**Kick-off: powder dosing workstation**

Our laboratory service division doses powders for pharmaceutical and battery customers, on their sites. Hand weighing is slow and exposes staff to dust. We will build our own enclosed robot workstation that doses powders into vials and weighs them unattended.

**Volume:** 40 a year.

**Work**
- Fill at least 120 vials of 2 mL (12 x 32 mm) per run, in plates with the ANSI/SLAS footprint, 127.76 x 85.48 mm.
- Hold at least 12 bulk powders of 350 mL and 10 of 25 mL. Very scarce powders arrive in 2 mL vials.
- Dose from 2 mg up. Read the finest doses to 0.05 mg.

**Robot**
- Payload 5 kg at the tool mount; single vials to 50 g.
- Travel at least 450 x 450 mm, and 180 mm vertically.
- 300 mm/s across the deck, 100 mm/s vertically, 90 degrees/s in rotation.
- A power cut must not drop arm, tool or vial.

**Site**
- Floor space 1,050 x 1,050 mm with all fittings. Staff need access from every side.
- Ceiling at 2,400 mm; a 100 mm exhaust duct must still turn in above the machine.
- At most 300 kg. Two people roll it into place.
- 230 V through an IEC C14 inlet; 470 W for drives and controls together.
- Spilt powder must stay out of the electrics. A glove box is not required.

**Safety:** IEC 61010-1. No powered motion with a chamber door open; an emergency stop within reach.

**Cost:** works cost of 60,000 euro each. Tooling money is 40,000 euro in all, and the powder containers, which every machine takes with it, have first call on it.

**Maker:** our sheet-metal and machining shop. Two fitters do final assembly, so large units must be finished on a bench.

# The design

## What the work asks of the machine

Three kinds of source need three ways of handling: bulk powder, tens of millilitres, and a pinch from a vial. Two weighing tools and a gripper would together pass the 5 kg payload, since one weighing tool comes to about 3.5 kg. So the arm carries one at a time and changes them itself.

The worst load is 5 kg at the lowest stroke, with its mass up to 100 mm off the turning axis. The finest reading, 0.05 mg, must survive motors, draughts and static.

## Where the arm hangs

| Choice | Alternative | Why it loses |
|---|---|---|
| Gantry under the ceiling | Jointed arm in the middle of the deck | It needs 320 mm of reach to the corners of a 450 mm square, and its base takes the middle of the deck |
| | Gantry on rails beside the deck | The rails cross two of the four door openings at hand height |
| Weighing in the tool, with a fine balance on the deck | Deck balance only | All 120 vials would go there and back, 240 gripper trips a run; only the finest doses need that |
| Bolted posts and bent members | Welded frame | A 2.1 m weldment must be straightened and machined before beams can hang from it |

The lift has 200 mm of stroke. At its top the dosing tip ends 1,173 mm above the floor, while tall containers end at 1,384. To clear them takes over 211 mm more stroke; the machine would grow from 2,154 to at least 2,365 mm and leave 35 mm for the duct. I keep the short lift, and the controller steers round the containers.

## Cabinet and dust

Four extruded posts carry three rings of 4 mm steel members. Aprons 140 mm deep stiffen the base against racking. The deck lies at 968 mm and separates chamber from electrics: sealant fills its joints to the posts, foam on each door presses on its edge, and cables pass in sealing grommets.

## Axes and what drives them

Y runs on two belts joined by a cross shaft, X on one belt, Z on a 12 x 5 ball screw. Turning uses a 5:1 belt.

| Axis | Need | Drive |
|---|---|---|
| Y | 25 kg x 2 m/s² = 50 N | rated 50 N; stall 1.2 N m / 11.46 mm = 105 N |
| X | 16 kg x 3 m/s² = 48 N | the same |
| Z | 11.5 kg = 113 N | rated 150 N |
| Turn | 0.05 kg m² x 8 rad/s² = 0.4 N m | rated 1.2 N m |
| Tool lock | 5 kg = 49 N; 218 N with its mass 100 mm off the axis | about 77 N of lift; friction at the bolt must hold the second, to be tested |
| Piston | about 8 N, to be tested | rated 10 N |
| Tip clamp release | 1 N spring | rated 2 N |
| Bulk dosing screw | to be tested | 0.008 N m x 3 = 0.024 N m |
| Small container valve | 0.53 N spring | rated 1 N |
| Grip | 0.5 N / (2 x 0.2) = 1.25 N | rated 10 N |
| Vial tilt | under 0.01 N m | rated 0.5 N m |

Moving masses are estimates and include the payload. On Y and X, friction and chain drag come on top; while the arm speeds up, the drives' short peak of 100 N must cover them, at up to 250 rpm.

**Structure.** The bridge is 80 x 40 x 8 mm tube. Under 160 N at mid-span it sags 160 x 710³ / (48 x 69,000 x 1.18 million) = 0.015 mm. The 40 mm square beams sag more, under about 180 N: 180 x 804³ / (48 x 69,000 x 213,000) = 0.13 mm. With the payload turned to the front, the hanging carriage loads the X rails with about 15 N m; over rails 40 mm apart, that is some 190 N a block. Braking in Y with the lift down adds about 200 N. The two turn bearings, 17.2 mm apart, take 4.9 N m as 285 N each. The ram is solid 64 x 30 mm bar, because it hangs 477 mm below its lower guide block: 10 N sideways at the coupling bends it about 0.04 mm.

**Power cut.** The lift needs about 113 N x 5 mm / 2π = 0.09 N m to hold; its spring brake gives 0.4.

## Holding a tool without power

A 22 mm spigot enters a socket, and a diamond pin sets its angle. A bolt with a 60 degree cone enters a recess 0.6 mm below the bolt's axis and so draws the tool up. With friction of 0.2, 100 N on the bolt gives 100 / (0.50 + 0.17 + 0.15) = 121 N on the cone and 93 N of lift; the spigot, pressed against its socket with 81 N, loses 16 N of that to friction, which leaves 77 N. The socket's face has a radius of 29 mm, so this keeps the joint shut with 5 kg up to (77 - 49) x 29 / 49 = 17 mm off the axis; further out, friction at the bolt must take the tipping load, which is to be tested. At 100 mm that load is 49 x (100 + 29) / 29 = 218 N. Friction now helps to hold the bolt in, so its low value counts: at 0.1 the bolt is pushed back with 218 x (tan(30° - 5.7°) - 0.1) = 77 N, against the 100 N that drove it home; with none it would be 218 x tan 30° = 126 N. The bolt's lead screw is self-locking, so up to 17 mm the tool stays without power. If friction fails its test at 100 mm, the bolt needs 100 x 218 / 77 = 283 N, and so a stronger actuator.

## Three ways to move powder

- **Tip tool:** a piston in a glass tip punches a plug of powder and pushes it out. The module hangs on a 620 g, 0.1 mg cell.
- **Powder tool:** forks lift a container by its flange onto a 1,220 g, 1 mg cell. A pinion turns a tall container's screw; a solenoid opens a small one's valve.
- **Gripper:** it carries vials to the 0.01 mg deck balance and refills the tip magazine.

Both weighing tools share one frame, one pair of covers and one board.

## Materials and processes at 40 a year

| Pieces | Material | Process and what it asks |
|---|---|---|
| Posts | aluminium 6063 | extruded; 8 m a machine, 320 m a year; one profile for posts and roof corners |
| Members, aprons, chain brackets | steel DC01 | laser cut, bent, powder coated; inside radius equals thickness |
| Upper doors, roof, hoods | aluminium 5052 | laser cut, bent where needed, powder coated |
| Lower doors | stainless 304 | laser cut, bent, left brushed |
| Bridge, beams, ram | stock tube and bar | sawn and drilled; only rail seats, pads and one bearing seat milled |
| Carriage, brackets, tool frames | aluminium 6061 | milled, anodised |
| Spigots, turn shaft | stainless 303 | turned |
| Junction box, module cover, container holder | PA12 | powder printed; no mould |
| Containers, gear caps | PP, acetal | moulded; 560 tall and 520 small a year |
| Small caps, knobs | acetal | turned |

Bought: motors with encoders, rails, ball screw, belts, cells, balance, gripper, hinges, guard locks, castors and supplies.

## Cables

Drives stand in the base. Four 7 mm cables serve the arm: one ends at the X motor, three go on through a second energy chain to the carriage. Two cables then hang to the ram in a U of about 38 mm radius, which rolls as the lift moves. Slack flexes cross each cell, so that leads don't disturb the weighing.

## Building and servicing

Frame, electrics plate and deck go together first, then deck stations, beams and belts. Bridge, ram, lift drive and tools come from the bench as units. Doors and roof close the job. Later, slotted idler plates tension the X and Y belts, tools leave by their coupling, and the base opens on all sides.

## Check against the brief

- **Floor space:** met; 944 x 920 mm over discs and stop buttons, about 966 with castors swung out.
- **Access:** met; the chamber has a door on each side.
- **Height:** met; 2,154 mm over the duct collar, with 246 left for the bend, which takes 150 at a radius of 100.
- **Mass:** not shown yet; the pieces add up to about 275 kg without powder, and 14 x 0.83 = 12 kg of powder makes 287 of the 300. To be weighed. It stands on four swivel castors; rolling by two people is to be tested.
- **Power:** met; the supplies deliver 320 + 150 = 470 W. Their losses come on top at the inlet, within its 6.3 A fuse.
- **Payloads and speeds:** single vials met, with 10 N of grip for 1.25; speeds not shown, as they ask 250 rpm on X and Y, 1,200 on Z and 75 of the turn motor, where the motors' torque curves must be checked; 5 kg at the tool mount to be tested, above all with its centre more than 17 mm off the axis.
- **Travel:** met; 500 x 502 x 200 mm.
- **Stock:** met by volume; 140 vials, 14 tall containers of 400 mL, 12 small ones of 28 mL and a spare. A 2 mL source vial has its own tilting cradle.
- **Finest doses:** the balance resolves 0.01 mg; 0.05 mg in the running machine is to be tested.
- **2 mg doses:** to be tested. A 0.5 mm tip drawn 10 mm takes 2 mm³.
- **Power cut:** met for arm and vial, as brake and gripper hold themselves. So does the tool lock, but with 5 kg more than 17 mm off the axis that is to be tested.
- **Doors and stop:** run-on not shown; the door interlocks and a two-channel relay cut the power of axes and tools, and also the 24 V behind the source vial's small vibrator, which the controller alone could leave running with a door open. The contactors cut the motor supply's 230 V side; how long its charge still drives the axes must be worked out, and if a door can open sooner, the 48 V needs a contactor too. The stop button on the right face of the front right post is out of reach from the rear and left, so it has a twin on the left face of the rear left post. Each has its own reset button. IEC 61010-1 is to be tested.
- **Dust:** sealed deck and 100 mm exhaust; to be tested.
- **Cost and tooling:** not costed; parts, hours and quotes for moulds and die must be summed against the 60,000 and 40,000 euro. Stock bar in the gantry, printed covers and the shared tool frame serve the cost; moulds are kept for containers and their gear caps, and the posts need an extrusion die.

Still open: the deck is crowded, and the controller's routes must be worked out for every station. A tall container takes about 830 g of powder, so powders above about 2 g/mL can't fill one, and above 830 / 350 = 2.4 g/mL it misses the brief's 350 mL. The buyer must name the densest powder; beyond that limit the powder tool needs a larger cell.

design.py (build123d, millimetres) builds the pieces and their assembly, and ends with product, the parts list, where each made piece names the folder of its shop programs. Its other words: bodies: what moves as one, the first standing still; joins: how the copies of a body hold; joints: a tree, each at 0 in the pose drawn; stops: copies that meet at the end of a range; couples: gears, screws, belts and cables; followers: pushed along until they touch; springs: their two ends; cables: drawn only; order: each copy with the way it comes from, and how far; show: about six seconds of the product at work; pushed: stays until it is moved on; bends: pressed aside as the other moves; yearly: how many are made in a year; spec: the ratings, loads, sizes and flows of such a product; turn: leaves its place by turning; drives: what moves each axis; tools: tool points with their payload. Part 1 of 7:

FILE: design.py
"""Automated sample preparation workstation: a glazed cabinet with a ceiling gantry (Y, X, Z, turn), a tool coupling and a weighing tip tool."""

import math
from functools import cache
from typing import NamedTuple

from build123d import *


# ---------------------------------------------------------------- cabinet
HALF = 450  # half the footprint
HEIGHT = 2130
POST, POST_R = 65, 12  # face of a corner post, radius of its outer corner
POST_SKIN, POST_WALL, POST_GUSSET = 6, 9, 8  # outer walls with their cladding, tapped inner walls, filled corners
INNER = HALF - POST  # from the middle to a post
CASTOR_H, CASTOR_D, PAD_D, CASTOR_IN = 112, 102, 76, 48
SWIVEL_Z, PAD_H, ADJUSTER_Z, WHEEL_AT = 104, 24, (68, 88), (60, 24)  # levelled, a castor stands on its pad, with its wheel 4 off the floor
PAD_RANGE = (0, 10)  # the pad is drawn fully out; its thumb wheel draws it in, and from 4 on the cabinet rolls
FOOT, FOOT_T = 88, 12
POST_Z, ROOF_Z, ROOF_T = CASTOR_H + FOOT_T, 1970, 2
BAND_H = HEIGHT - ROOF_T - ROOF_Z
PORTS = [(58.5, 58.5), (58.5, 7), (7, 58.5)]  # tapped holes in the ends of the post profile
MEMBER_H, MEMBER_W, MEMBER_T, MEMBER_IN = 50, 37, 4, 27  # cross member and its set-back
MEMBER_HOLE_IN, MEMBER_HOLES = 48, (120, 345, 365, 104)  # tapped holes in its flanges
APRON_Z, APRON_H = 780, 140  # deep members that keep the frame from racking
DECK_Z, DECK_T, DECK_HALF, DECK_LIP = 968, 10, 422, 440.5
DECK_JOINT = 4  # between deck and posts, filled with sealant
SEAL_T, SEAL_END_R = 8.5, 18  # foam on each upper door keeps spilt powder out of the base: the deck's edge squeezes it to 5.5, and its round ends fill the deck's bays
LIP_T, LIP_W, LIP_PRESS = 0.5, 12, 0.4  # a lip on each upper door shuts the gaps to posts and fascia
BASE_Z, BASE_T = 180, 4  # electrics plate
LEVELS = (BASE_Z - MEMBER_H / 2, DECK_Z - DECK_T - MEMBER_H / 2, ROOF_Z)  # middles of the three rings of cross members
SKIN_T, FASCIA_LIP, FASCIA_GAP = 1.5, 24, 1
DUCT_D, DUCT_Z, DUCT_IN, LEAD_D = 30, 450, 36, 9  # cable entry of the posts, hole for an interlock's lead
TOP_DUCT_Z, TOP_DUCT_IN = 2062, 39  # cable exit of the roof corners
BUNDLE_HOLE, BUNDLE_OFF, HYBRID_D = 24, 4.2, 7  # grommets for four cables, a cable's place in them, a motor cable
EXHAUST_D, EXHAUST_AT, GAS_AT = 100, (0, 300), (-200, 360)
STOP_Z, STOP_IN, STOP_PLATE_T, RESET_UP = 1400, 36, 2, 44  # stop and reset buttons on the outer sides of the front right and rear left posts
EARTH_Z, FRAME_EARTH_X = 450, -150  # earth studs of the base's doors and panel, earth bolt of the frame

DOOR_HALF, DOOR_T, PANE_T, PANE_LAP = 381, 4, 4, 7
DOOR_Z, DOOR_TOP = 778, 1968
LOWER_Z, LOWER_TOP, LOWER_LIP = 130, 774, 18
WINDOW_LEFT, WINDOW_RIGHT, WINDOW_EAR, WINDOW_R = -297, 350, 294, 14
WINDOW_Z, WINDOW_TOP, EAR_Z, EAR_TOP, TOP_EAR_Z = 1002, 1838, 1188, 1374, 1750
HINGE_IN, HINGE_BACK, HINGE_REACH, HINGE_HOLE = 17, 6, 37, 30  # pin from the post and behind the door; leaf screw and post screws from the pin
HINGE_X, HINGE_Y, LEAF_HALF = HINGE_IN - INNER, DOOR_T + HINGE_BACK, 7
DISC_X = HINGE_X + HINGE_REACH
HINGE_ZS, LOWER_HINGE_ZS = (888, 1568, 1676), (260, 640)
DISC_D, CATCH_DISC_D, DISC_T, DISC_EYE, EYE_DEEP = 44, 30, 10, 12, 2
CATCH_X, CATCH_ZS = 325, (916, 1788)
MAGNET_D = 40  # catch behind the lower disc: the upper half of its face lies on the cross member's web
PULL_X, PULL_Z, PULL_W, PULL_H = 319, 1280, 26, 116  # cut-out of the upper pull
GRIP_X, GRIP_Z, GRIP_W, GRIP_H = 321, 452, 34, 96  # cut-out of the lower pull
LOCK_X, LOCK_Z, LOCK_THREAD = 324, 328, 22
KEEPER_T, KEEPER_L, CLEAT_L = 4, 44, 32
TONGUE_IN = LOWER_LIP + KEEPER_T + 0.5
INTERLOCK_Z = (HINGE_ZS[1] + HINGE_ZS[2]) / 2
ARMATURE_X, ARMATURE_W, ARMATURE_H = -18, 18, 168  # armature of the guard lock, from the post
PROBE_IN, PROBE_Z, PROBE_BLOCK = 47, 1473, (28, 30, 57)  # climate probe on the rear left post, and the block that it hangs from
FAN_AT, INLET_AT, DATA_AT = (200, 560), (-250, 300), (-170, 300)  # on the service panel

# ---------------------------------------------------------------- gantry
X_POSE, Y_POSE, TURN_POSE = 164, -140, -32
X_ENDS, Y_ENDS, Z_RANGE = (-250, 250), (-292, 210), (-194, 6)  # at the front stop every tool turns clear of the glass
BEAM, BEAM_X, BEAM_TOP = 40, 355, ROOF_Z - MEMBER_H / 2
X_RAIL_L, Y_RAIL_L, Y_RAIL_MID = 640, 610, 55
SEAT = 1  # rails lie in milled seats, against one edge
BRIDGE_HALF, BRIDGE_W, BRIDGE_H, BRIDGE_WALL = 375, 40, 80, 8  # stock tube
END_T, END_HALF, Y_BLOCK = 10, 58, 32  # bridge end plate, half the pitch of its blocks
X_RAIL_ZS, X_BLOCK = (16, 56), 23
BELT_PITCH, BELT_W, PULLEY_TEETH = 3, 9, 24  # HTD 3M
BELT_BACK, BELT_LAND, BELT_TOOTH = 0.8, 0.38, 1.15
PULLEY_R = PULLEY_TEETH * BELT_PITCH / (2 * math.pi)
PULLEY_HUB, PULLEY_L = 7.5, 20  # hub length, length over all
BELT_OFF = (PULLEY_HUB + PULLEY_L) / 2  # from the hub's end to the middle of the belt
PLATE_T, HUB_GAP = 8, 0.25  # motor plates, gap to their pulleys
IDLER_T, IDLER_L, IDLER_PLAY = 12, 16, 0.1  # idler plates, shoulder of their pins, gaps beside the idlers
BELT_POST, BELT_POST_L, CLAMP_L = 24, 56, 36  # block that carries a belt clamp; the clamp grips six teeth of each belt end
Y_BELT_X, Y_DRIVE_Y, Y_IDLER_Y, X_PULLEY_X = 313, 350, -286, 345
DRIP_X, DRIP_HALF, DRIP_LIP = 302.5, 365, 11  # drip trays under the Y belts
BUFFER_D, BUFFER_H = 10, 24  # buffers of the lift
PIN_D, PIN_HEAD, PIN_THREAD = 8, 13, 11  # ISO 7379 shoulder screws with M6
STOP_L, STOP_D = 30, 20  # end stops of Y and X: a soft sleeve on such a screw
NIP = 0.2  # bearings stand so far proud of their seats, for their caps to clamp them
NEMA23, NEMA17, NEMA8 = (56.4, 47.14, 38.1), (42, 31, 22), (20, 16, 15)  # NEMA faces: square, bolt square, pilot
BIG_MOTOR_L, BIG_SHAFT, BIG_SHAFT_L = 76, 8, 30
BEARING_PRESS = 21.98  # N7 seat of a bearing 608


class Rail(NamedTuple):
    """A miniature profile rail and its block."""
    w: float
    h: float
    pitch: float
    screw: float
    sink: float
    top: float
    block_w: float
    block_l: float
    along: float
    across: float
    deep: float


RAIL15 = Rail(15, 10, 40, 3, 4.5, 16, 32, 42, 20, 25, 4)
RAIL12 = Rail(12, 8, 25, 3, 4.5, 13, 27, 34.7, 15, 20, 3.5)
RAIL7 = Rail(7, 4.8, 15, 2, 2.3, 8, 17, 22.5, 8, 12, 2.5)
BRIDGE_PAD, PAD_SKIM = 76, 0.5  # the tube is skimmed where it lies on its end plates
BRIDGE_Z = BEAM_TOP - SEAT + RAIL15.top + END_T - PAD_SKIM
Y_AXLE = RAIL15.top - SEAT - BELT_POST - BELT_BACK - PULLEY_R  # below the beams' top
Y_FLANGE_X = Y_BELT_X - BELT_OFF - HUB_GAP - PLATE_T
CROSS_SHAFT_END = Y_FLANGE_X - BIG_MOTOR_L - 18
CROSS_SHAFT_L = CROSS_SHAFT_END + BEAM_X - BEAM / 2 + 7

# carriage: origin on the turn axis, at the underside of the grey box
CARRIAGE_Z, ARM_HALF, BOX_H = 1708, 48, 92
ARM_FRONT, ARM_REAR, BOX_REAR, BOX_R = -72, 68, 146, 36
HOOD_FRONT, HOOD_Z, HOOD_TOP, HOOD_R = -88, BOX_H + 1, 246, 12  # hood over the ram and its screw
SPINE_HALF, SPINE_FRONT, SPINE_REAR = 32, 7, 37  # stock bar
SPINE_PORTS = [(x, y) for x in (-26, 26) for y in (14, 26)]
BACK_Y, BACK_T, BACK_H = SPINE_REAR - SEAT + RAIL12.top, 12, 349  # carriage plate
RIB_IN, RIB_FRONT = 37, 19  # its two ribs
BRIDGE_Y = BACK_Y + BACK_T + RAIL15.top - SEAT + BRIDGE_W / 2  # middle of the bridge behind the turn axis
X_BELT_Y = -BRIDGE_W / 2 - PLATE_T - HUB_GAP - BELT_OFF
X_AXLE = CARRIAGE_Z + BACK_H + BELT_POST + BELT_BACK + PULLEY_R - BRIDGE_Z
Z_RAIL_X, Z_RAIL_L, Z_BLOCK_ZS = 20, 345, (27, 127)
SCREW_Y, SCREW_D, SCREW_LEAD, SCREW_L = -26, 12, 5, 254  # ball screw
Z_MOTOR_L, Z_MOTOR_Z, STANDOFF_L = 90, 92, 44
BRACKET_Z, BRACKET_H, BRACKET_FRONT, CAP_T = Z_MOTOR_Z + STANDOFF_L, 22, -50, 3
BRACKET_TOP = BRACKET_Z + BRACKET_H
JUNCTION = (ARM_HALF + SKIN_T, 163, -71, 0, 101, 161)  # black box beside the hood, with a chain round it
PORCH, JUNCTION_WALL = (28, 74, -105), 3  # where that chain leads into it
STRIP_AT, LEADS_AT, Z_LEAD_AT = (58, -28, 118), (64, -32), (106, -60)  # its terminal strip, and the holes in its floor
BRIDGE_ENTRY, BRIDGE_EXIT = -295, 175  # cable holes of the bridge

# energy chains 15 x 40, whose end links are screwed down by their floors
CHAIN_H, CHAIN_W, CHAIN_R, LINK_L, LINK_FLOOR, LINK_WALL, LINK_HOLES, CHAIN_SHEET = 15, 40, 53, 30, 3, 4, 16, 3
Y_CHAIN_X, Y_FIXED, Y_MOVING = MEMBER_HOLE_IN - HALF, MEMBER_HOLES[0] - LINK_HOLES / 2, -45  # on the left cross member, and ahead of the bridge
Y_CHAIN_Z = ROOF_Z + MEMBER_H / 2 + 2 * CHAIN_R - BRIDGE_Z  # floor of its moving link, above the bridge's underside
X_CHAIN_Y, X_CHAIN_Z, X_CHAIN_R, X_FIXED, X_MOVING = -4, -163, 38, 15, 3  # in the cover under the bridge, and behind the carriage

# the bridge's cover: a smooth trough under the X rails, in which the X chain lies
TROUGH_HALF, TROUGH_FRONT, TROUGH_H, TROUGH_T, TROUGH_LEGS, LEG_HALF = 296, -29, 58, 2, (-220, 20), 30

# Three short chains lie on their sides on the carriage, and guide its cables round the corners
GUIDE_H, GUIDE_R, GUIDE_PLATE, GUIDE_BAR, GUIDE_BEND = 18, 44, 3, 2.5, 30  # GUIDE_BEND: degrees a link
GUIDE_PITCH = 2 * GUIDE_R * math.sin(math.radians(GUIDE_BEND / 2))
NARROW_W, WIDE_W = 54, 84
UPPER_CHAIN, RAM_CHAIN, WIDE_CHAIN = (130, -38, JUNCTION[4] + JUNCTION_WALL), (108, -18, 22), (-40, -86, 8)  # the middles of the two bends, and the straight one's first pin
UPPER_LINKS, RAM_LINKS, WIDE_LINKS = 2, 1, 5  # straight links at each end of a bend, and of the straight chain
SHELF_T = 7  # where screws enter

RAM_ENTRY, PAIR_HOLE = (-36, 168), 12  # cable hole in the lift housing
PAIR = [(2.2, 6), (-3.2, 4)]  # place and diameter of the two cables that pass it
# They hang in a U from a grommet on the carriage, and the U rolls as the lift moves
LOOP_AT, LOOP_Y, LOOP_BEND, LOOP_SPARE = (32, 124, -73), 92, 21, 12  # that grommet, the rising leg, its bend into the housing, and what stays straight of it at the lowest stop

# ram: origin on the turn axis, at the underside of the silver housing
RAM_Z, SLEEVE_H, SLEEVE_T = 1494, 204, 2
SLEEVE_SEAM = (ARM_FRONT + ARM_REAR) / 2  # its two folded halves meet here
HOUSING_H, HOUSING_FLOOR, PILLAR_L, RAM_PLATE_T = 28, 5, 30, 8
SPINE_Z = HOUSING_H + PILLAR_L + RAM_PLATE_T
SPINE_TOP = CARRIAGE_Z + BRACKET_TOP + BUFFER_H - Z_RANGE[0] - RAM_Z
HOLDER_H, Z_RAIL_MID = 16, 382
RAM_STOP_Z = CARRIAGE_Z - BUFFER_H - Z_RANGE[1] - PIN_HEAD / 2 - RAM_Z
TURN_TEETH, TURN_PINION, TURN_BELT_W, TURN_MOTOR_Y, TURN_SLOT = 80, 16, 6, -47.6, 4  # GT2, 5 to 1, belt of 200; the motor slides to tension it
TURN_BORE, TURN_SEAT, TURN_RING = 25, 37, 7  # bearings 6805
RETAINER_Z = HOUSING_H + NIP
TURN_BEARING_ZS, TURN_BELT_Z = (4, RETAINER_Z - TURN_RING), RETAINER_Z + 15.5
SOCKET_D, NECK_D, SOCKET_TOP, NECK_Z, TOOL_Z = 94, 58, -2, -30, -42
FLANGE_D, FLANGE_Z, SHAFT_BORE, SHAFT_TOP = 50, -9, 12, 57
BOLT_Z, BOLT_D, BOLT_STROKE, KEY_R, KEY_HOLE = -20, 6, 3, 17, 4.02  # tool lock and clocking pin
BOLT_TIP, BOLT_ANGLE = 2.5, 60
RECESS_D, RECESS_DROP, RECESS_PILOT = 6.8, 0.6, (2.2, 8)  # a like cone in the tool's spigot, so far below the bolt's axis, and its pilot hole
RECESS_Z = BOLT_Z - TOOL_Z - RECESS_DROP
LOCK_D, LOCK_END = 16, 83  # the lock's gearmotor stands out behind the socket
CONTACT_D, CONTACT_T, PADS_T, PADS_SINK = 25, 1, 4, 6  # the contacts are rings, and need no clocking

# tool: origin on the turn axis, at the tool's top
TOOL_LEFT, TOOL_RIGHT, TOOL_H, TOOL_HALF, TOOL_R, COVER_T = -68, 138, 215, 32, 18, 3
TOOL_WALL, TOOL_ROOF = 8, 16
SPIGOT_D, SPIGOT_H, SPIGOT_FLANGE, SPIGOT_SINK, SPIGOT_PLAY = 22, 32, 44, 7, 0.03
DISPLAY_AT, DISPLAY_W, DISPLAY_H, BUTTON_AT = (77, -57), 80, 64, (-30, -118)
DISPLAY_XS, BUTTON_XS, COVER_NOTCH = (DISPLAY_AT[0], 50), (BUTTON_AT[0], -40), (18, 9)  # on the face and on the back
MODULE_LEFT, MODULE_HALF, MODULE_TOP, MODULE_WALL = -128, 28, -42, 2.5
MODULE_STEP, MODULE_FOOT, MODULE_LUG, SPINE_LEFT, WAIST_HALF = -90, -134, -141, -96, 22  # it steps in twice, and is open beside its spine
TIP_X = -100
RING_Z, RING_H, RING_D, RING_EAR, RING_SLIT = -238, 16, 28, 22, 1  # bright ring clamp under the module
SLEEVE_D, SLEEVE_BORE, SLEEVE_ZS = 20, 17, (-239, -213)  # it holds a clear sleeve round the tip's root
UNDER_LEFT, UNDER_RIGHT, UNDER_Z = -38, 12, -255  # black head under the tool, which ends level with the mouth of a vial that the tip has reached into
IONISER_D, IONISER_XS, IONISER_Z, IONISER_LEAD = 10, (-62, -12), -247, (-7, 24)  # in that head: it discharges the tip, against the earthed ring
TIP_D, TIP_BORE, TIP_L, TIP_TOP, ROD_D, ROD_L, ROD_BACK = 2, 1.5, 85, -200, 1.44, 104, 5
CHASSIS_X, CHASSIS_T, CHASSIS_HALF, SHELF_Z, JAW_Z, FOOT_HALF, FOOT_REACH = -80, 8, 17, -97, -204, 7, 11
SLIDER_Z, SLIDER_HALF = -150, 18
HUB_D, HUB_ROOT, HUB_FLANK, HUB_FLANGE, HUB_TOP, HUB_MOUTH = 5, 2.6, 0.75, 7, -196, 9  # each tip has a moulded hub, which seats in a countersink
JAW_NOSE, JAW_TIP, JAW_TAPER, JAW_STROKE, JAW_OVER = 1.7, 1.24, 8, 2.6, 0.4  # the plunger's taper, in degrees a side, locks in the hub's groove and draws it up
PISTON_RANGE, DOSE_TOP = (-6, 10), 6  # the piston doses up to DOSE_TOP; above it, a fixed pin pushes the rod out of its collet
COLLET_Z, ROD_TOP = SLIDER_Z - SLIDER_HALF, TIP_TOP - TIP_L + ROD_BACK + ROD_L
ROD_DROP = 0.2 - PISTON_RANGE[0]  # out of the collet, the rod hangs on its tip's hub by a bead, which the dosing stroke just clears
BEAD_D, BEAD_Z = 2.4, HUB_TOP + ROD_DROP - ROD_TOP + ROD_L
CELL_X, CELL_L, CELL_H, CELL_GAP = -56, 120, 60, 16
TOOL_BOARD, TOOL_BOARD_HOLES, TOOL_BOARD_Z = (96, 58), (88, 50), -148
LEAD_HOLE_Z, STRIP = -75, (20, 8, 3)  # leads pass the frame here, to a terminal strip

# containers: origin on their rack
TALL_D, TALL_NOSE, TALL_FLANGE, TALL_FLANGE_Z, TALL_H, CAP_H = 55, 28, 61, 54, 201, 10
TALL_MOUTH, TALL_RIM = 52, 4  # bore in which the cap turns, thickness of the flange
AUGER_D, AUGER_CORE, AUGER_LEAD, AUGER_GROOVE, AUGER_TURNS, AUGER_GRIP = 6, 3.6, 4, 2.5, 3, 10  # the dosing screw moves 45 mm3 a turn
NOTCH_D, NOTCH_DEEP, NOTCH_R, NOTCH_STEP = 4, 2, 29.8, 15  # a ring of notches under the flange, so many degrees apart
TALL_COLLAR, TALL_COLLAR_Z = 59, 191.5  # under the cap
SMALL_D, SMALL_NOSE, SMALL_FLANGE, SMALL_FLANGE_Z, SMALL_H = 23, 30, 26, 86, 110
SMALL_MOUTH, SMALL_RIM, OUTLET_D = 20, 3, 4
STEM_D, STEM_HEAD, KNOB_D, KNOB_H, SPRING_L = 2, (5, 1.2), 6, 8, 12  # its valve: a headed wire, held shut by a spring under its knob
SPRING_D, SPRING_WIRE, SPRING_COILS, SPRING_FREE = 5, 0.3, 12, 17  # 0.28 N shut, 0.39 N open
GEAR_MODULE, CAP_TEETH, DOSE_TEETH, GEAR_W = 1, 60, 20, 7  # a tall container's cap is a gear, which turns its dosing screw

# powder tool: its forks slide under a container's flange, and lift it into their seat
TALL_AT, SMALL_AT = (-116, 0, -242), (-76, 0, -332)  # where the two kinds hang, both under the tool's top
DOSE_ANGLE, DOSE_MOTOR_Z, DOSE_PLATE_T = 37, -52, 5  # the pinion stands to one side, so that it presses the container into the fork
CHEEK_HALF, CHEEK_T, CHEEK_TOP, MAST_X = 34.5, 3, -100, (-85, -77)
CHEEK_NECK, GUIDE_XS, GUIDE_ZS = -104, (-150, -112), (-204, -54)  # the cheeks rise to the motor plate; grey shields lengthen them past the container
# A tall container may stand at any angle in its rack. Three pegs, a whole number of notches apart, carry it level and in mesh until the first, slow turn of its cap drags the notches onto them
PEG_D, PEG_H, PEG_ANGLES = 2.4, 1.5, (-7 * NOTCH_STEP, 0, 7 * NOTCH_STEP)
TALL_SEAT, FORK_PLAY = 3.5, 0.6  # depth of its seat, play of flange and collar; the fork slides in 1 under the flange
VALVE_Z, VALVE_STROKE = -219.5, 4.5  # a solenoid pushes a small container's sprung valve open

# gripper: origin on the turn axis, at its top
GRIPPER_HEAD, GRIPPER_PINS, ARM_X, ARM_L = (-30, 62, 30, 20), 22, (28, 36), 165  # at a vial, the head passes over the parked tools
FINGER_X, FINGER_REACH, FINGER_T, FINGER_GAP, FINGER_STROKE = 49, 275, 3, 15, 6
CASE_SIZE, CASE_Z, JAW_H, JAW_T = (26, 40, 88), -225, 12, 7

# ---------------------------------------------------------------- deck: origin at the middle of its top face
RACK_PITCH, RACK_PLACES, RACK_W, RACK_H, RACK_T, RACK_POST_H, RACK_HOLE = 75, 5, 60, 80, 3, 125, 40
PLUG_T, PLUG_DEEP, SPARE_AT = 3, 12, (42, 54)  # ends of the racks; a spare small container stands so far beyond the left one, so high
LOW_POST_H, SHORT_POST_H, DECK_POST_D, COLUMN_D, COLUMN_H = 72, 45, 16, 32, 267
SMALL_PITCH, SMALL_GRID, SMALL_HOLE, SMALL_BLOCK, TRAY_T = 32, (6, 2), 18, (200, 70, 35), 8  # the powder tool's fork takes a container from the block's long sides
SLAS, NEST_PITCH, NESTS, CARRIER_T, NEST_DEEP = (127.76, 85.48), 134, 4, 12, 3  # ANSI/SLAS 1 plate footprint
CARRIER_LIFT, VIAL_TRAY_H, WELL_GRID, WELL_PITCH, WELL_DEEP = 16, 26, (7, 5), 16.5, 22  # flat trays, out of which a vial stands 10 for the gripper
STORE_PITCH, STORE_NESTS = 92, 2  # for boxes of 96 tips, from which the gripper refills the magazine
DOCK_H, DOCK_L, DOCK_MID = 31, 190, 40
DOCK_FORK = (-DOCK_L / 2 - 12, UNDER_RIGHT - DOCK_MID + 7, MODULE_HALF + 2, 9)  # ends, half width and radius of the way for the ioniser's head
PIN_SEAT = 3.98  # reamed for a dowel 4 m6
READER_SIZE, READER_TOP = (50, 104, 184), 38  # its right side slants in to this width
READER_HOLE, READER_LEAD = 14, 5  # its cable passes the deck in a sealing grommet
MOUNT_H, PAN_X = 15, -50  # rubber mounts, balance pan
TILT_Z, TILT_WALL, TILT_MOTOR_L, CRADLE_HALF, CRADLE_DEEP = 62, (24, 36), 86, 12, 20
VIAL_D, VIAL_H = 12, 32  # vial of 2 mL
MAGAZINE, TIP_DEEP, TIP_BORES = (190, 112, 46), 24, (1.5, 1, 0.5)
TIP_HOLE, FUNNEL_D, FUNNEL_ANGLE = TIP_D + 0.2, 8, 60  # the gripper lets a tip go once its end is in the funnel
TIPS_IN_ROW, TIP_PITCH, TIP_ROWS, SENSOR_X = 4, 40, 46, 78  # wide enough for the tool to come down between the tips
SENSOR_H, LENS_UP, SENSOR_GAP = 16, 9, 10  # the tip sensor stands on a step, so that the tool passes over it
SIGHT_D, SIGHT_DEEP, SIGHT_Z = 5, 44, MAGAZINE[2] - TIP_DEEP + 3  # it looks through this bore at the foot of the middle row's first tip, under the length that guides it
SENSOR_Z = SIGHT_Z - LENS_UP
BIN_AT, BIN_D, WELL_D, GROMMET_AT, GROMMET_D = (-225, -20), 80, 84, (90, 95), 26
DECK_WAYS = [(0, 5, 5), (0, -5, 5), (-6, 0, 3), (6, 0, 3)]  # place and diameter of the cables in that grommet

# electrics plate: origin at the middle of its top face
CONTROL_BOARD, CONTROL_HOLES, CONTROL_AT, BOARD_T, BOARD_LIFT = (150, 100), (140, 90), (-40, -60), 1.6, 10
CONTROL_PLUGS = {"supply": (-58, 42), "drives": (-30, 42), "host": (0, 42), "tool": (32, 42), "fan": (57, 42),
                 "relay": (-54, -42), "brake": (-30, -42), "deck": (6, -42), "reader": (46, -42), "doors": (62, -18)}
TOOL_PLUGS = {"supply": (42, 0), "cell": (-42, 0), "motor": (-16, -22), "clamp": (-22, 22), "face": (19, -22), "back": (19, 22), "ioniser": (33, 22)}
MOTOR_SUPPLY, LOGIC_SUPPLY = (215, 115, 30), (159, 97, 30)
MOTOR_SUPPLY_AT, LOGIC_SUPPLY_AT, RELAY_AT = (220, 250), (220, 90), (200, -90)
DIN_L, DIN_PLACES = 240, {"Safety relay": [-90], "Contactor": [-40, 8], "Earth terminal": [46], "Door terminals": [86]}
DIN_HEIGHTS = {"Safety relay": 110, "Contactor": 73, "Earth terminal": 48, "Door terminals": 48}
DRIVE_SIZE, DRIVES_AT = (118, 76, 34), [(-250, y) for y in (260, 160, 60, -40, -140)]

# ---------------------------------------------------------------- frames of the units
UP, DOWN, LEFT, RIGHT, FRONT, REAR = (0, 0, 1), (0, 0, -1), (-1, 0, 0), (1, 0, 0), (0, -1, 0), (0, 1, 0)
QUARTERS = [Rot(0, 0, a) for a in (0, 90, 180, 270)]
CORNERS = [q * Pos(-HALF, -HALF, 0) for q in QUARTERS]  # origin at a post's outer corner
SIDES = [q * Pos(0, -HALF, 0) for q in QUARTERS]  # front, right, rear, left; y points inward
LOWER_SIDES = [SIDES[0], SIDES[1], SIDES[3]]
CLEATS = [SIDES[2] * Pos(0, 0, z) * Rot(0, a, 0) * Pos(INNER, 0, 0) for a in (0, 180) for z in LOWER_HINGE_ZS]
PANEL = SIDES[2] * Pos(0, 0, LOWER_Z)
DECK, BASE, GANTRY = Pos(0, 0, DECK_Z), Pos(0, 0, BASE_Z + BASE_T), Pos(0, 0, BEAM_TOP)
BEAMS = [GANTRY * Pos(x, 0, 0) for x in (-BEAM_X, BEAM_X)]
BRIDGE = Pos(0, Y_POSE + BRIDGE_Y, BRIDGE_Z)
ENDS = [BRIDGE * q * Pos(BEAM_X, 0, PAD_SKIM) for q in (QUARTERS[2], QUARTERS[0])]
CARRIAGE, RAM = Pos(X_POSE, Y_POSE, CARRIAGE_Z), Pos(X_POSE, Y_POSE, RAM_Z)
HEAD = RAM * Rot(0, 0, TURN_POSE)
TOOL = HEAD * Pos(0, 0, TOOL_Z)
BERTHS = [DECK * Pos(x, y, LOW_POST_H + TRAY_T + TOOL_H) * Rot(0, 0, a) for x, y, a in ((-27, -105, 147), (-248, -174, -175))]  # the second, for the tip tool
PARKED = BERTHS[0]
TOOLS = [TOOL, PARKED]
DOCKS = [berth * Pos(DOCK_MID, 0, -TOOL_H - TRAY_T) for berth in BERTHS]
RACKS = [DECK * Pos(x, y, RACK_POST_H) * Rot(0, 0, a) for x, y, a in ((-345, 70, 90), (362, -41, 90), (118, 307, 0))]
SMALL_RACK, CARRIER = DECK * Pos(190, -188, SHORT_POST_H), DECK * Pos(0, -287, CARRIER_LIFT)  # the powder tool fits between the block's last places and the right rack; behind the trays a lane stays free, in which a tool lies when it serves them
RACK_ENDS = [rack * q * Pos(RACK_PLACES * RACK_PITCH / 2, 0, 0) for rack in RACKS for q in QUARTERS[::2]]
STORE = DECK * Pos(-222, 155, 0) * Rot(0, 0, 90)
FORK = DECK * Pos(33, -8, COLUMN_H)
GRIPPER = FORK * Pos(0, 0, TRAY_T + GRIPPER_HEAD[3])
READER, PROBE = DECK * Pos(330, -340, 0), CORNERS[3] * Pos(POST, PROBE_IN, PROBE_Z)
BALANCE, TILT, TIPS = DECK * Pos(-40, 200, 0), DECK * Pos(-100, 95, 0), DECK * Pos(202, 144, 0) * Rot(0, 0, -90)


def on_upper(k, x, z, depth=0):
    """Frame on the outer face of upper door k, y inward. The rear door hangs from the same side as the front one."""
    return Pos(x, HALF - depth, z) * Rot(180, 0, 0) if k == 2 else SIDES[k] * Pos(x, depth, z)


def aim(point, way, x_dir=None):
    """Frame at a point, with z along way."""
    return Plane(origin=point, z_dir=way, x_dir=x_dir).location


def grid(xs, ys, zs):
    return [(x, y, z) for x in xs for y in ys for z in zs]


def both(v, middle=0):
    return (middle - v, middle + v)


def row(count, pitch, middle=0):
    return [middle + (k - (count - 1) / 2) * pitch for k in range(count)]


def rail_row(rail, length, middle=0):
    return row(int((length - 12) // rail.pitch) + 1, rail.pitch, middle)


def circle_of(radius, z, angles=(45, 135, 225, 315), middle=(0, 0)):
    return [(middle[0] + radius * math.cos(math.radians(a)), middle[1] + radius * math.sin(math.radians(a)), z) for a in angles]


def spot(frame, point):
    return tuple((frame * Pos(*point)).position)


def heading(frame, way):
    return tuple(round(v, 6) for v in Vector(spot(frame, way)) - frame.position)


# ---------------------------------------------------------------- screws: each set stands once, for its holes and its copies
PITCH = {2: 0.4, 2.5: 0.45, 3: 0.5, 4: 0.7, 5: 0.8, 6: 1, 8: 1.25, 12: 1.75}
CLEAR = {2: 2.4, 2.5: 2.9, 2.9: 3.4, 3: 3.4, 4: 4.5, 5: 5.5, 6: 6.6}
COUNTERBORE = {2: 4.4, 2.9: 6.5, 3: 6.5, 4: 8, 5: 10, 6: 11}
CAP, BUTTON, SUNK, GRUB, TAPPING = "ISO4762", "ISO7380", "ISO10642", "ISO4026", "TAPPING"


class Screws(NamedTuple):
    """Like screws that point one way; seats are the points under their heads."""
    kind: str
    d: float
    length: float
    way: tuple
    seats: list

    def at(self, frame):
        return self._replace(way=heading(frame, self.way), seats=[spot(frame, p) for p in self.seats])

    def inside(self, frame):
        return self.at(frame.inverse())

    def flipped(self, axis=0):
        turn = lambda p: tuple(-v if k == axis else v for k, v in enumerate(p))
        return self._replace(way=turn(self.way), seats=[turn(p) for p in self.seats])

    def places(self, frames):
        return [frame * aim(p, tuple(-v for v in self.way)) for frame in frames for p in self.seats]


FOOT_SCREWS = Screws(SUNK, 5, 20, UP, [(x, y, -FOOT_T) for x, y in PORTS])
ROOF_SCREWS = Screws(BUTTON, 5, 12, DOWN, [(x, y, BAND_H + ROOF_T) for x, y in PORTS])
MEMBER_SCREWS = Screws(CAP, 6, 12, LEFT, grid([MEMBER_T - INNER], [MEMBER_HOLE_IN - MEMBER_IN], both(9)))
APRON_SCREWS = MEMBER_SCREWS._replace(seats=grid([MEMBER_T - INNER], [MEMBER_HOLE_IN - MEMBER_IN], both(50)))
EARTH_BOLT = Screws(BUTTON, 5, 12, REAR, [(FRAME_EARTH_X, 0, 0)])
STOP_PLATE_SCREWS = Screws(BUTTON, 4, 8, REAR, grid([STOP_IN], [-STOP_PLATE_T], (-26, RESET_UP + 20)))
FASCIA_SCREWS = Screws(CAP, 5, 10, LEFT, grid([SKIN_T - INNER], [16], both(45, BAND_H / 2)))
HINGE_SCREWS = Screws(CAP, 5, 14, LEFT, grid([5 - HINGE_IN], [HINGE_HOLE], both(8)))
LOWER_IN = SKIN_T + HINGE_BACK + HINGE_HOLE
KEEPER_SCREWS = Screws(CAP, 5, 12, RIGHT, grid([-KEEPER_T], [LOWER_IN], both(12)))
CLEAT_SCREWS = Screws(CAP, 5, 12, RIGHT, grid([-KEEPER_T], [LOWER_IN], both(8)))
PANEL_SCREWS = Screws(BUTTON, 4, 6, REAR, [(-22, 0, 0)])
INTERLOCK_SCREWS = Screws(CAP, 5, 40, RIGHT, grid([-31], [HINGE_Y + HINGE_HOLE], both(HINGE_ZS[2] + 8 - INTERLOCK_Z)))
PROBE_SCREWS = Screws(CAP, 5, 30, LEFT, grid([PROBE_BLOCK[0] - 6], [0], (26, 46)))
DISC_SCREWS = Screws(CAP, 5, 14, FRONT, [(0, DOOR_T + 4, 0)])
TOP_DISC_SCREWS = Screws(CAP, 5, 10, FRONT, [(0, DOOR_T, 0)])
DECK_SCREWS = Screws(SUNK, 4, 16, DOWN, [spot(q, (s * x, MEMBER_HOLE_IN - HALF, 0)) for q in QUARTERS for x in MEMBER_HOLES[:2] for s in (-1, 1)])
BASE_SCREWS = Screws(BUTTON, 4, 10, DOWN, [spot(q, (x, MEMBER_HOLE_IN - HALF, 0)) for q in QUARTERS for x in both(MEMBER_HOLES[1])])
COLLAR_SCREWS = Screws(BUTTON, 4, 8, UP, circle_of(EXHAUST_D / 2 + 8, -ROOF_T))
FAN_SCREWS = Screws(BUTTON, 4, 10, REAR, grid(both(35.75), [0], both(35.75)))
INLET_SCREWS = Screws(BUTTON, 3, 8, REAR, grid(both(20), [0], [0]))

BEAM_SCREWS = Screws(CAP, 4, 45, UP, grid(both(BEAM_X - MEMBER_HOLES[1]), both(HALF - MEMBER_HOLE_IN), [-BEAM]))
Y_RAIL_SCREWS = Screws(CAP, 3, 12, DOWN, grid([0], rail_row(RAIL15, Y_RAIL_L, Y_RAIL_MID), [RAIL15.h - RAIL15.sink - SEAT]))
DRIP_SCREWS = Screws(BUTTON, 4, 10, UP, grid([0], row(3, 260), [-BEAM - SKIN_T]))
Y_STOPS = grid([0], [y + BRIDGE_Y + s * (END_HALF + STOP_D / 2) for y, s in zip(Y_ENDS, (-1, 1))], [0])
Y_IDLER_SCREWS = Screws(CAP, 5, 20, RIGHT, grid([-BEAM / 2 - IDLER_T], [Y_IDLER_Y - 28, Y_IDLER_Y - 50], [Y_AXLE]))
Y_BRACKET_SCREWS = Screws(CAP, 5, 50, LEFT, grid([BEAM / 2], [Y_DRIVE_Y + 25], [Y_AXLE - 13, Y_AXLE - 1]))
BEARING_SCREWS = Screws(BUTTON, 5, 8, LEFT, grid([BEAM / 2], [Y_DRIVE_Y - 7.5], both(13, Y_AXLE)))  # their heads keep the cross shaft's outer bearing in
BIG_MOTOR_SCREWS = Screws(CAP, 4, 12, UP, grid(both(NEMA23[1] / 2), both(NEMA23[1] / 2), [-5]))
Y_BLOCK_SCREWS = Screws(CAP, 3, 10, DOWN, grid(both(RAIL15.across / 2), [y for b in both(Y_BLOCK) for y in both(RAIL15.along / 2, b)], [-3.5]))
BRIDGE_SCREWS = Screws(CAP, 5, 16, DOWN, grid([-20, 10], [0], [BRIDGE_WALL - PAD_SKIM]))
BRIDGE_DOWELS = grid([-31, -5], [0], [0])  # at the right end; the left one floats until the beams are set parallel
BELT_POST_SCREWS = Screws(CAP, 4, 25, DOWN, grid(both(BELT_POST_L / 2 - 6), [0], [17]))
CLAMP_T, CLAMP_Z = 4, BELT_POST + BELT_BACK + BELT_LAND + BELT_TOOTH
CLAMP_SCREWS = Screws(CAP, 3, 12, DOWN, grid(both(CLAMP_L / 4), both(8), [CLAMP_Z + CLAMP_T]))
X_RAIL_SCREWS = Screws(CAP, 3, 12, REAR, grid(rail_row(RAIL15, X_RAIL_L), [SEAT - BRIDGE_W / 2 - RAIL15.h + RAIL15.sink], X_RAIL_ZS))
X_STOPS = grid(both(X_ENDS[1] + ARM_HALF + STOP_D / 2), [-BRIDGE_W / 2], [sum(X_RAIL_ZS) / 2])
X_PLATE_SCREWS = Screws(CAP, 5, 16, REAR, grid(both(12, X_PULLEY_X + 5), [-BRIDGE_W / 2 - PLATE_T], [30, 66]))
X_IDLER_SCREWS = X_PLATE_SCREWS.flipped().at(Pos(0, PLATE_T - IDLER_T, 0))._replace(length=20)
X_BLOCK_SCREWS = Screws(CAP, 3, 12, REAR, grid([x for b in both(X_BLOCK) for x in both(RAIL15.along / 2, b)], [BACK_Y + 3.5], [z + BRIDGE_Z - CARRIAGE_Z for r in X_RAIL_ZS for z in both(RAIL15.across / 2, r)]))
Z_BLOCK_SCREWS = Screws(CAP, 3, 10, FRONT, grid([x for b in both(Z_RAIL_X) for x in both(RAIL12.across / 2, b)], [BACK_Y + 7], [z for b in Z_BLOCK_ZS for z in both(RAIL12.along / 2, b)]))
BRACKET_SCREWS = Screws(CAP, 5, 55, FRONT, grid(both((RIB_IN + ARM_HALF) / 2), [BACK_Y + BACK_T], both(5.5, BRACKET_Z + BRACKET_H / 2)))
CAP_SCREWS = Screws(CAP, 3, 30, DOWN, grid(both(NEMA17[1] / 2), both(NEMA17[1] / 2, SCREW_Y), [BRACKET_TOP + NIP + CAP_T]))
Z_BUFFERS = grid(both(27), [SCREW_Y], [BRACKET_TOP])
SIDE_SCREWS = Screws(BUTTON, 3, 8, LEFT, grid([ARM_HALF + SKIN_T], [BACK_Y + BACK_T / 2], both(38, BOX_H / 2)))
HOOD_SCREWS = SIDE_SCREWS._replace(seats=grid([ARM_HALF + SKIN_T], [BACK_Y + BACK_T / 2], (106, 172)) + grid([ARM_HALF + SKIN_T], [RIB_FRONT + 9], [228]))
LOOP_SCREWS = Screws(BUTTON, 4, 8, FRONT, grid(both(7), [BOX_REAR], [BOX_H / 2]))
SHELF_SCREWS = Screws(TAPPING, 2.9, 9.5, LEFT, grid([ARM_HALF + SKIN_T], [ARM_FRONT + 9], both(38, BOX_H / 2)))
JUNCTION_SCREWS = Screws(CAP, 4, 12, LEFT, grid([JUNCTION[0] + JUNCTION_WALL], [-43, -29], [BRACKET_Z + 12]))
LID_SCREWS = Screws(TAPPING, 2.9, 9.5, DOWN, [(PORCH[0] + 6, PORCH[2] + 6, JUNCTION[5]), (JUNCTION[0] + 46, JUNCTION[3] - 6, JUNCTION[5]), (UPPER_CHAIN[0], JUNCTION[2] + 6, JUNCTION[5])])


def chain_pins(start, bends):
    """The pins of a lying chain that sets out along x, and turns left by these angles at them."""
    pins, angle = [Vector(start)], 0
    for bend in bends:
        angle += math.radians(bend)
        pins.append(pins[-1] + Vector(math.cos(angle), math.sin(angle)) * GUIDE_PITCH)
    return pins


def corner_pins(middle, straight):
    half = GUIDE_BEND / 2
    return chain_pins(Vector(middle) - Vector(straight * GUIDE_PITCH, GUIDE_R), [0] * straight + [half, GUIDE_BEND, GUIDE_BEND, half] + [0] * (straight - 1))


UPPER_PINS, RAM_PINS, WIDE_PINS = corner_pins(UPPER_CHAIN, UPPER_LINKS), corner_pins(RAM_CHAIN, RAM_LINKS), chain_pins(WIDE_CHAIN, [0] * WIDE_LINKS)
UPPER_CHAIN_SCREWS, RAM_CHAIN_SCREWS, WIDE_CHAIN_SCREWS = (Screws(TAPPING, 2.9, 9.5, DOWN, [tuple(pin + Vector(0, 0, GUIDE_PLATE)) for pin in (pins[0], pins[-1])]) for pins in (UPPER_PINS, RAM_PINS, WIDE_PINS))
Z_RAIL_SCREWS = Screws(CAP, 3, 10, FRONT, grid(both(Z_RAIL_X), [SPINE_REAR - SEAT + RAIL12.h - RAIL12.sink], rail_row(RAIL12, Z_RAIL_L, Z_RAIL_MID)))
SPINE_SCREWS = Screws(CAP, 4, 16, UP, [(x, y, SPINE_Z - RAM_PLATE_T) for x, y in SPINE_PORTS])
HOLDER_SCREWS = Screws(CAP, 4, 20, DOWN, [(x, y, SPINE_TOP + HOLDER_H - 4.5) for x, y in SPINE_PORTS])
NUT_SCREWS = Screws(CAP, 4, 22, DOWN, circle_of(16.5, SPINE_TOP + HOLDER_H, middle=(0, SCREW_Y)))
PILLAR_SCREWS = Screws(CAP, 5, 50, DOWN, grid(both(36), [-30, 52], [SPINE_Z]))
TURN_MOTOR_SCREWS = Screws(CAP, 3, 6, UP, grid(both(NEMA17[1] / 2), both(NEMA17[1] / 2, TURN_MOTOR_Y), [SPINE_Z]))
SLIDE_SCREWS = Screws(CAP, 4, 10, DOWN, grid(both(27), [TURN_MOTOR_Y - 6], [SPINE_Z + CAP_T]))
RETAINER_SCREWS = Screws(CAP, 3, 10, DOWN, circle_of(24, RETAINER_Z + CAP_T))
SLEEVE_SCREWS = Screws(BUTTON, 3, 8, LEFT, grid([ARM_HALF], [*both(12, SLEEVE_SEAM), *both(42, SLEEVE_SEAM)], [HOUSING_H / 2]))
SOCKET_SCREWS = Screws(CAP, 4, 25, UP, circle_of(19.5, FLANGE_Z - 18.5))
LINK_SCREWS = Screws(SUNK, 4, 8, DOWN, grid(both(LINK_HOLES / 2), [0], [LINK_FLOOR]))
Y_CHAIN_SCREWS = Screws(BUTTON, 4, 10, FRONT, grid([-350], [BRIDGE_W / 2 + CHAIN_SHEET], (40, 64)))
TROUGH_SCREWS = Screws(BUTTON, 4, 10, FRONT, grid([x for leg in TROUGH_LEGS for x in both(18, leg)], [BRIDGE_W / 2 + TROUGH_T], [20]))
X_CHAIN_SCREWS = Screws(BUTTON, 4, 10, FRONT, grid(both(10, X_MOVING), [BACK_Y + BACK_T + CHAIN_SHEET], [154]))

SPIGOT_SCREWS = Screws(CAP, 3, 10, DOWN, circle_of(KEY_R, -3.5))
COVER_SCREWS = Screws(SUNK, 3, 10, REAR, grid([TOOL_LEFT + TOOL_WALL / 2, TOOL_RIGHT - TOOL_WALL / 2], [-TOOL_HALF - COVER_T], [-30, -TOOL_H + 19]))
CELL_SCREWS = Screws(SUNK, 4, 16, UP, grid([CELL_X + 40, CELL_X + 105], both(13), [-TOOL_H]))
CHASSIS_SCREWS = Screws(CAP, 3, 30, RIGHT, grid([CHASSIS_X], both(13), [-165, -187]))
MODULE_SCREWS = Screws(TAPPING, 2.9, 16, LEFT, grid([TOOL_LEFT + TOOL_WALL], both(23), [-52, -128]))
UNDER_SCREWS = Screws(CAP, 3, 30, UP, grid((UNDER_LEFT - 9, UNDER_RIGHT - 6), both(20), [RING_Z]))
RING_SCREWS = Screws(CAP, 3, 10, REAR, [(TIP_X - RING_EAR + 4.5, -5, RING_Z + RING_H / 2)])
PISTON_RAIL_SCREWS = Screws(CAP, 2, 8, RIGHT, grid([CHASSIS_X - RAIL7.h + RAIL7.sink], [0], rail_row(RAIL7, 60, SLIDER_Z)))
SLIDER_SCREWS = Screws(CAP, 2, 20, RIGHT, grid([CHASSIS_X - RAIL7.top - 18], both(RAIL7.across / 2), both(RAIL7.along / 2, SLIDER_Z)))
PISTON_MOTOR_SCREWS = Screws(CAP, 2, 8, UP, circle_of(NEMA8[1] / math.sqrt(2), SHELF_Z - 5, (90, 270), (TIP_X, 0)))  # the motor stands on its corner, so that a driver passes the slider
TOOL_BOARD_SCREWS = Screws(SUNK, 3, 12, LEFT, grid([TOOL_RIGHT], both(TOOL_BOARD_HOLES[1] / 2), both(TOOL_BOARD_HOLES[0] / 2, TOOL_BOARD_Z)))

DOSE_AT = circle_of(GEAR_MODULE * (CAP_TEETH + DOSE_TEETH) / 2, DOSE_MOTOR_Z, [DOSE_ANGLE], TALL_AT)[0]
DOSE_MOTOR_SCREWS = Screws(CAP, 2, 8, DOWN, circle_of(NEMA8[1] / math.sqrt(2), DOSE_MOTOR_Z + DOSE_PLATE_T, [DOSE_ANGLE + 45 + 90 * k for k in range(4)], DOSE_AT))
ARM_SCREWS = Screws(CAP, 4, 25, DOWN, grid([sum(ARM_X) / 2], both(13), [-5]))
CASE_SCREWS = Screws(CAP, 4, 14, RIGHT, grid([ARM_X[0]], [0], (CASE_Z + 75, CASE_Z + 50)))
FINGER_SCREWS = Screws(CAP, 3, 10, FRONT, grid(both(4), [FINGER_GAP / 2 + FINGER_T + JAW_T], [CASE_Z - JAW_H / 2 - 1]))

RACK_SCREWS = Screws(CAP, 5, 12, DOWN, grid(both(1.5 * RACK_PITCH), [0], [RACK_T]))
SMALL_RACK_SCREWS = Screws(CAP, 5, 16, DOWN, grid(both(SMALL_BLOCK[0] / 2 - 10), [0], [TRAY_T]))
DOCK_SCREWS = Screws(SUNK, 5, 16, DOWN, grid(both(60), [0], [TRAY_T]))
TIP_DOCK_SCREWS = DOCK_SCREWS._replace(seats=grid((-12, 70), [0], [TRAY_T]))
FORK_SCREWS = Screws(SUNK, 5, 16, DOWN, grid(both(8), [0], [TRAY_T]))
RACK_POSTS = [spot(DECK.inverse() * r, (x, y, -RACK_POST_H)) for r in RACKS for x, y, _ in RACK_SCREWS.seats]
LOW_POSTS = [spot(DECK.inverse() * f, (x, y, -LOW_POST_H)) for f, s in zip(DOCKS, (DOCK_SCREWS, TIP_DOCK_SCREWS)) for x, y, _ in s.seats]
SHORT_POSTS = [spot(DECK.inverse() * SMALL_RACK, (x, y, -SHORT_POST_H)) for x, y, _ in SMALL_RACK_SCREWS.seats]
COLUMN_HOLES = FORK_SCREWS.at(DECK.inverse() * FORK).seats
DECK_POST_SCREWS = Screws(CAP, 5, 20, UP, [(x, y, -DECK_T) for x, y, _ in (*RACK_POSTS, *LOW_POSTS, *SHORT_POSTS, *COLUMN_HOLES)])
CARRIER_SCREWS = Screws(CAP, 5, 30, DOWN, grid(both(1.5 * NEST_PITCH), both(28), [3.5]))
STORE_SCREWS = Screws(CAP, 5, 12, DOWN, grid(both(STORE_PITCH / 2), [0], [3.5]))
READER_FOOT_SCREWS = Screws(CAP, 5, 16, DOWN, grid([0], both(36), [6]))
READER_SCREWS = Screws(BUTTON, 4, 10, REAR, grid([-6], [-READER_SIZE[1] / 2], [52, 170]))
READER_LID_SCREWS = Screws(TAPPING, 2.9, 9.5, DOWN, [(-18, -45, READER_SIZE[2]), (6, 45, READER_SIZE[2])])
BALANCE_MOUNT_SCREWS = Screws(CAP, 4, 12, DOWN, grid(both(88), both(42), [MOUNT_H + TRAY_T]))
BALANCE_SCREWS = Screws(CAP, 4, 16, UP, grid(both(60), both(22), [MOUNT_H]))
TILT_MOUNT_SCREWS = Screws(CAP, 4, 12, DOWN, grid([-18, 65], both(22), [MOUNT_H + TRAY_T]))
TILT_MOTOR_SCREWS = Screws(CAP, 3, 12, RIGHT, grid([TILT_WALL[0] + 4], both(11.5), both(11.5, TILT_Z)))
MAGAZINE_SCREWS = Screws(CAP, 5, 20, DOWN, grid(both(58), [-TIP_ROWS / 2], [10]))
SENSOR_SCREWS = Screws(TAPPING, 2.9, 25, DOWN, grid([SENSOR_X + 8], both(8), [SENSOR_Z + SENSOR_H]))

MOTOR_SUPPLY_SCREWS = Screws(BUTTON, 4, 8, UP, grid(both(75), both(25), [-BASE_T]))
LOGIC_SUPPLY_SCREWS = Screws(BUTTON, 4, 8, UP, grid(both(39), both(25), [-BASE_T]))
DRIVE_SCREWS = Screws(BUTTON, 4, 8, DOWN, grid(both(DRIVE_SIZE[0] / 2 - 5), [0], [3]))
DIN_SCREWS = Screws(BUTTON, 4, 6, DOWN, grid(both(DIN_L / 2 - 10), [0], [1]))
CONTROL_SCREWS = Screws(BUTTON, 3, 8, UP, grid(both(CONTROL_HOLES[0] / 2), both(CONTROL_HOLES[1] / 2), [-BASE_T]))
BOARD_SCREWS = Screws(BUTTON, 3, 6, DOWN, [(0, 0, BOARD_LIFT + BOARD_T)])

# frames of motors, pulleys and belt posts
Y_MOTOR = GANTRY * aim((Y_FLANGE_X, Y_DRIVE_Y, Y_AXLE), RIGHT, UP)
SHAFT_BRACKET = GANTRY * aim((-Y_FLANGE_X, Y_DRIVE_Y, Y_AXLE), LEFT, UP)
X_MOTOR = BRIDGE * aim((X_PULLEY_X, -BRIDGE_W / 2, X_AXLE), FRONT, UP)
Z_MOTOR = CARRIAGE * Pos(0, SCREW_Y, Z_MOTOR_Z)
TURN_MOTOR = RAM * aim((0, TURN_MOTOR_Y, SPINE_Z + CAP_T), DOWN, RIGHT)
ON_SHAFT = Pos(0, 0, PLATE_T + HUB_GAP)
PULLEYS = [Y_MOTOR * ON_SHAFT, GANTRY * aim((BELT_OFF - Y_BELT_X, Y_DRIVE_Y, Y_AXLE), LEFT, UP), X_MOTOR * ON_SHAFT]
IDLER_SEATS = [GANTRY * aim((s * (BEAM_X - BEAM / 2 - IDLER_T), Y_IDLER_Y, Y_AXLE), (-s, 0, 0), UP) for s in (1, -1)] + [BRIDGE * aim((-X_PULLEY_X, -BRIDGE_W / 2 - IDLER_T, X_AXLE), FRONT, UP)]
Y_POST = aim((Y_BELT_X - BEAM_X, 0, -END_T), DOWN, REAR)
X_POST = Pos(0, BRIDGE_Y + X_BELT_Y, BACK_H)
BELT_POSTS = [ENDS[1] * Y_POST, ENDS[0] * Y_POST, CARRIAGE * X_POST]
COUPLINGS = [GANTRY * aim((CROSS_SHAFT_END, Y_DRIVE_Y, Y_AXLE), LEFT, UP), Z_MOTOR * Pos(0, 0, 24)]
TOOL_BOARD_AT = aim((TOOL_RIGHT - TOOL_WALL - BOARD_LIFT, 0, TOOL_BOARD_Z), LEFT, UP)
Y_LINKS = [Pos(Y_CHAIN_X, Y_FIXED, ROOF_Z + MEMBER_H / 2) * Rot(0, 0, 90), BRIDGE * Pos(Y_CHAIN_X, Y_MOVING, Y_CHAIN_Z) * Rot(0, 0, 90)]
X_LINKS = [BRIDGE * Pos(X_FIXED, X_CHAIN_Y, X_CHAIN_Z), BRIDGE * Pos(X_POSE + X_MOVING, X_CHAIN_Y, X_CHAIN_Z + 2 * X_CHAIN_R)]


# ---------------------------------------------------------------- features, used inside BuildPart
ADD, CUT = Mode.ADD, Mode.SUBTRACT
LEAD_IN = 0.5
STANDING = (Align.CENTER, Align.CENTER, Align.MIN)


def block(x0, x1, y0, y1, z0, z1, mode=ADD):
    with Locations((min(x0, x1), min(y0, y1), min(z0, z1))):
        Box(abs(x1 - x0), abs(y1 - y0), abs(z1 - z0), align=(Align.MIN,) * 3, mode=mode)


def rounds(d, points, way, length, mode=ADD):
    """Cylinders that start at the points and run along way."""
    with Locations(*[aim(p, way) for p in points]):
        Cylinder(d / 2, length, align=STANDING, mode=mode)


def bore(d, points, way, depth):
    rounds(d, points, way, depth, CUT)


def drilled(d, point, way, depth):
    """A hole that ends in the drill's point."""
    turned([(0, 0), (d, 0), (d, depth), (0, depth + 0.3 * d)], aim(point, way), CUT)


def seat(d, point, way, depth):
    """A bore with a lead-in chamfer."""
    turned([(0, 0), (d + 2 * LEAD_IN, 0), (d, LEAD_IN), (d, depth), (0, depth)], aim(point, way), CUT)


def cone_height(d, angle):
    return d / 2 / math.tan(math.radians(angle / 2))


def funnels(d, angle, points, way):
    """Pointed hollow cones, with their mouths at the points."""
    with Locations(*[aim(p, way) for p in points]):
        Cone(d / 2, 0, cone_height(d, angle), align=STANDING, mode=CUT)


def level(z):
    return Plane.XY.offset(z)


def upright(y):
    """Sketch in x and z; it extrudes toward -y."""
    return Plane.XZ.offset(-y)


def across(x):
    """Sketch in y and z; it extrudes toward +x."""
    return Plane.YZ.offset(x)


def rect(x0, x1, y0, y1, r=0):
    return [(x0, y0, r), (x1, y0, r), (x1, y1, r), (x0, y1, r)]


def prism(plane, corners, depth, mode=ADD):
    """Extrudes a polygon; a corner's third number is its radius."""
    with BuildSketch(plane) as outline:
        Polygon(*[c[:2] for c in corners], align=None)
        for x, y, *radius in corners:
            if radius and radius[0]:
                fillet(outline.vertices().sort_by_distance((x, y, 0))[0], radius[0])
    extrude(outline.sketch, amount=depth, dir=plane.z_dir, mode=mode)


def slots(plane, centres, length, width, depth, angle=0, mode=CUT):
    with BuildSketch(plane) as outline:
        with Locations(*centres):
            SlotOverall(length, width, rotation=angle)
    extrude(outline.sketch, amount=depth, dir=plane.z_dir, mode=mode)


def hexagon(plane, flats, depth, mode=ADD):
    with BuildSketch(plane) as outline:
        RegularPolygon(flats / 2, 6, major_radius=False)
    extrude(outline.sketch, amount=depth, dir=plane.z_dir, mode=mode)


def turned(profile, frame=Location(), mode=ADD):
    """Revolves a profile of (diameter, z) about the frame's z."""
    with BuildSketch(Plane(frame * Rot(90, 0, 0))) as half:
        Polygon(*[(d / 2, z) for d, z in profile], align=None)
    revolve(half.sketch, Axis(frame.position, heading(frame, UP)), mode=mode)


def flange(start, end, out, up, t, height):
    """Bends a flange up from a sheet's edge, at an inside radius of t. The edge lies on the outer face, where the bend begins."""
    plane = Plane(origin=start, x_dir=out, z_dir=Vector(out).cross(Vector(up)))
    with BuildSketch(plane) as section:
        with Locations((0, 2 * t)):
            Circle(2 * t)
            Circle(t, mode=CUT)
        Rectangle(2 * t, 2 * t, align=(Align.MIN, Align.MIN), mode=Mode.INTERSECT)
        with Locations((t, 2 * t)):
            Rectangle(t, height - 2 * t, align=(Align.MIN, Align.MIN))
    run = Vector(end) - Vector(start)
    extrude(section.sketch, amount=run.length, dir=run.normalized())


def tray(half, z0, z1, t, lips, left=0, right=0):
    """A sheet with its outer face on y = 0, lips along top and bottom, and ears at the sides."""
    x0, x1, low, high = -half + 2 * t * bool(left), half - 2 * t * bool(right), z0 + 2 * t, z1 - 2 * t
    block(x0, x1, 0, t, low, high)
    flange((x0, 0, low), (x1, 0, low), DOWN, REAR, t, lips)
    flange((x0, 0, high), (x1, 0, high), UP, REAR, t, lips)
    for x, out, height in ((x0, LEFT, left), (x1, RIGHT, right)):
        if height:
            flange((x, 0, low), (x, 0, high), out, REAR, t, height)


def clearance(screws, sink=0, reach=None):
    """Clearance holes for a set of screws, counterbored by sink, or countersunk."""
    bore(CLEAR[screws.d], screws.seats, screws.way, reach or screws.length)
    if sink:
        bore(COUNTERBORE[screws.d], screws.seats, tuple(-v for v in screws.way), sink)
    if screws.kind == SUNK:
        with Locations(*[aim(p, screws.way) for p in screws.seats]):
            Cone(1.12 * screws.d, screws.d / 2, 0.62 * screws.d, align=STANDING, mode=CUT)


def tap(d, points, way, depth, pitch=None):
    """Blind threads, with the tap drill's run-out under them."""
    pitch = pitch or PITCH[d]
    bore(d, points, way, depth)
    bore(d - pitch, points, way, depth + math.ceil(4 * pitch) / 2)


def tapped(screws, through=0):
    """Threads for a set of screws; with through, they run so far past the tips."""
    if screws.kind == TAPPING:
        bore(2.3, screws.seats, screws.way, screws.length + 1.5)
    elif through:
        bore(screws.d, screws.seats, screws.way, screws.length + through)
    else:
        tap(screws.d, screws.seats, screws.way, screws.length + math.ceil(3.2 * PITCH[screws.d]) / 2)


def rail_seats(plane, size, length, centres, angle=0):
    """Milled seats for rails that run along the plane's x, or at an angle to it. Each rail is pushed against the edge on its right."""
    with BuildSketch(plane) as outline:
        with Locations(*[Pos(*centre) * Rot(0, 0, angle) * Pos(0, 0.5) for centre in centres]):
            RectangleRounded(length + 14, size.w + 1, 5.5)
    extrude(outline.sketch, amount=SEAT, dir=plane.z_dir, mode=CUT)
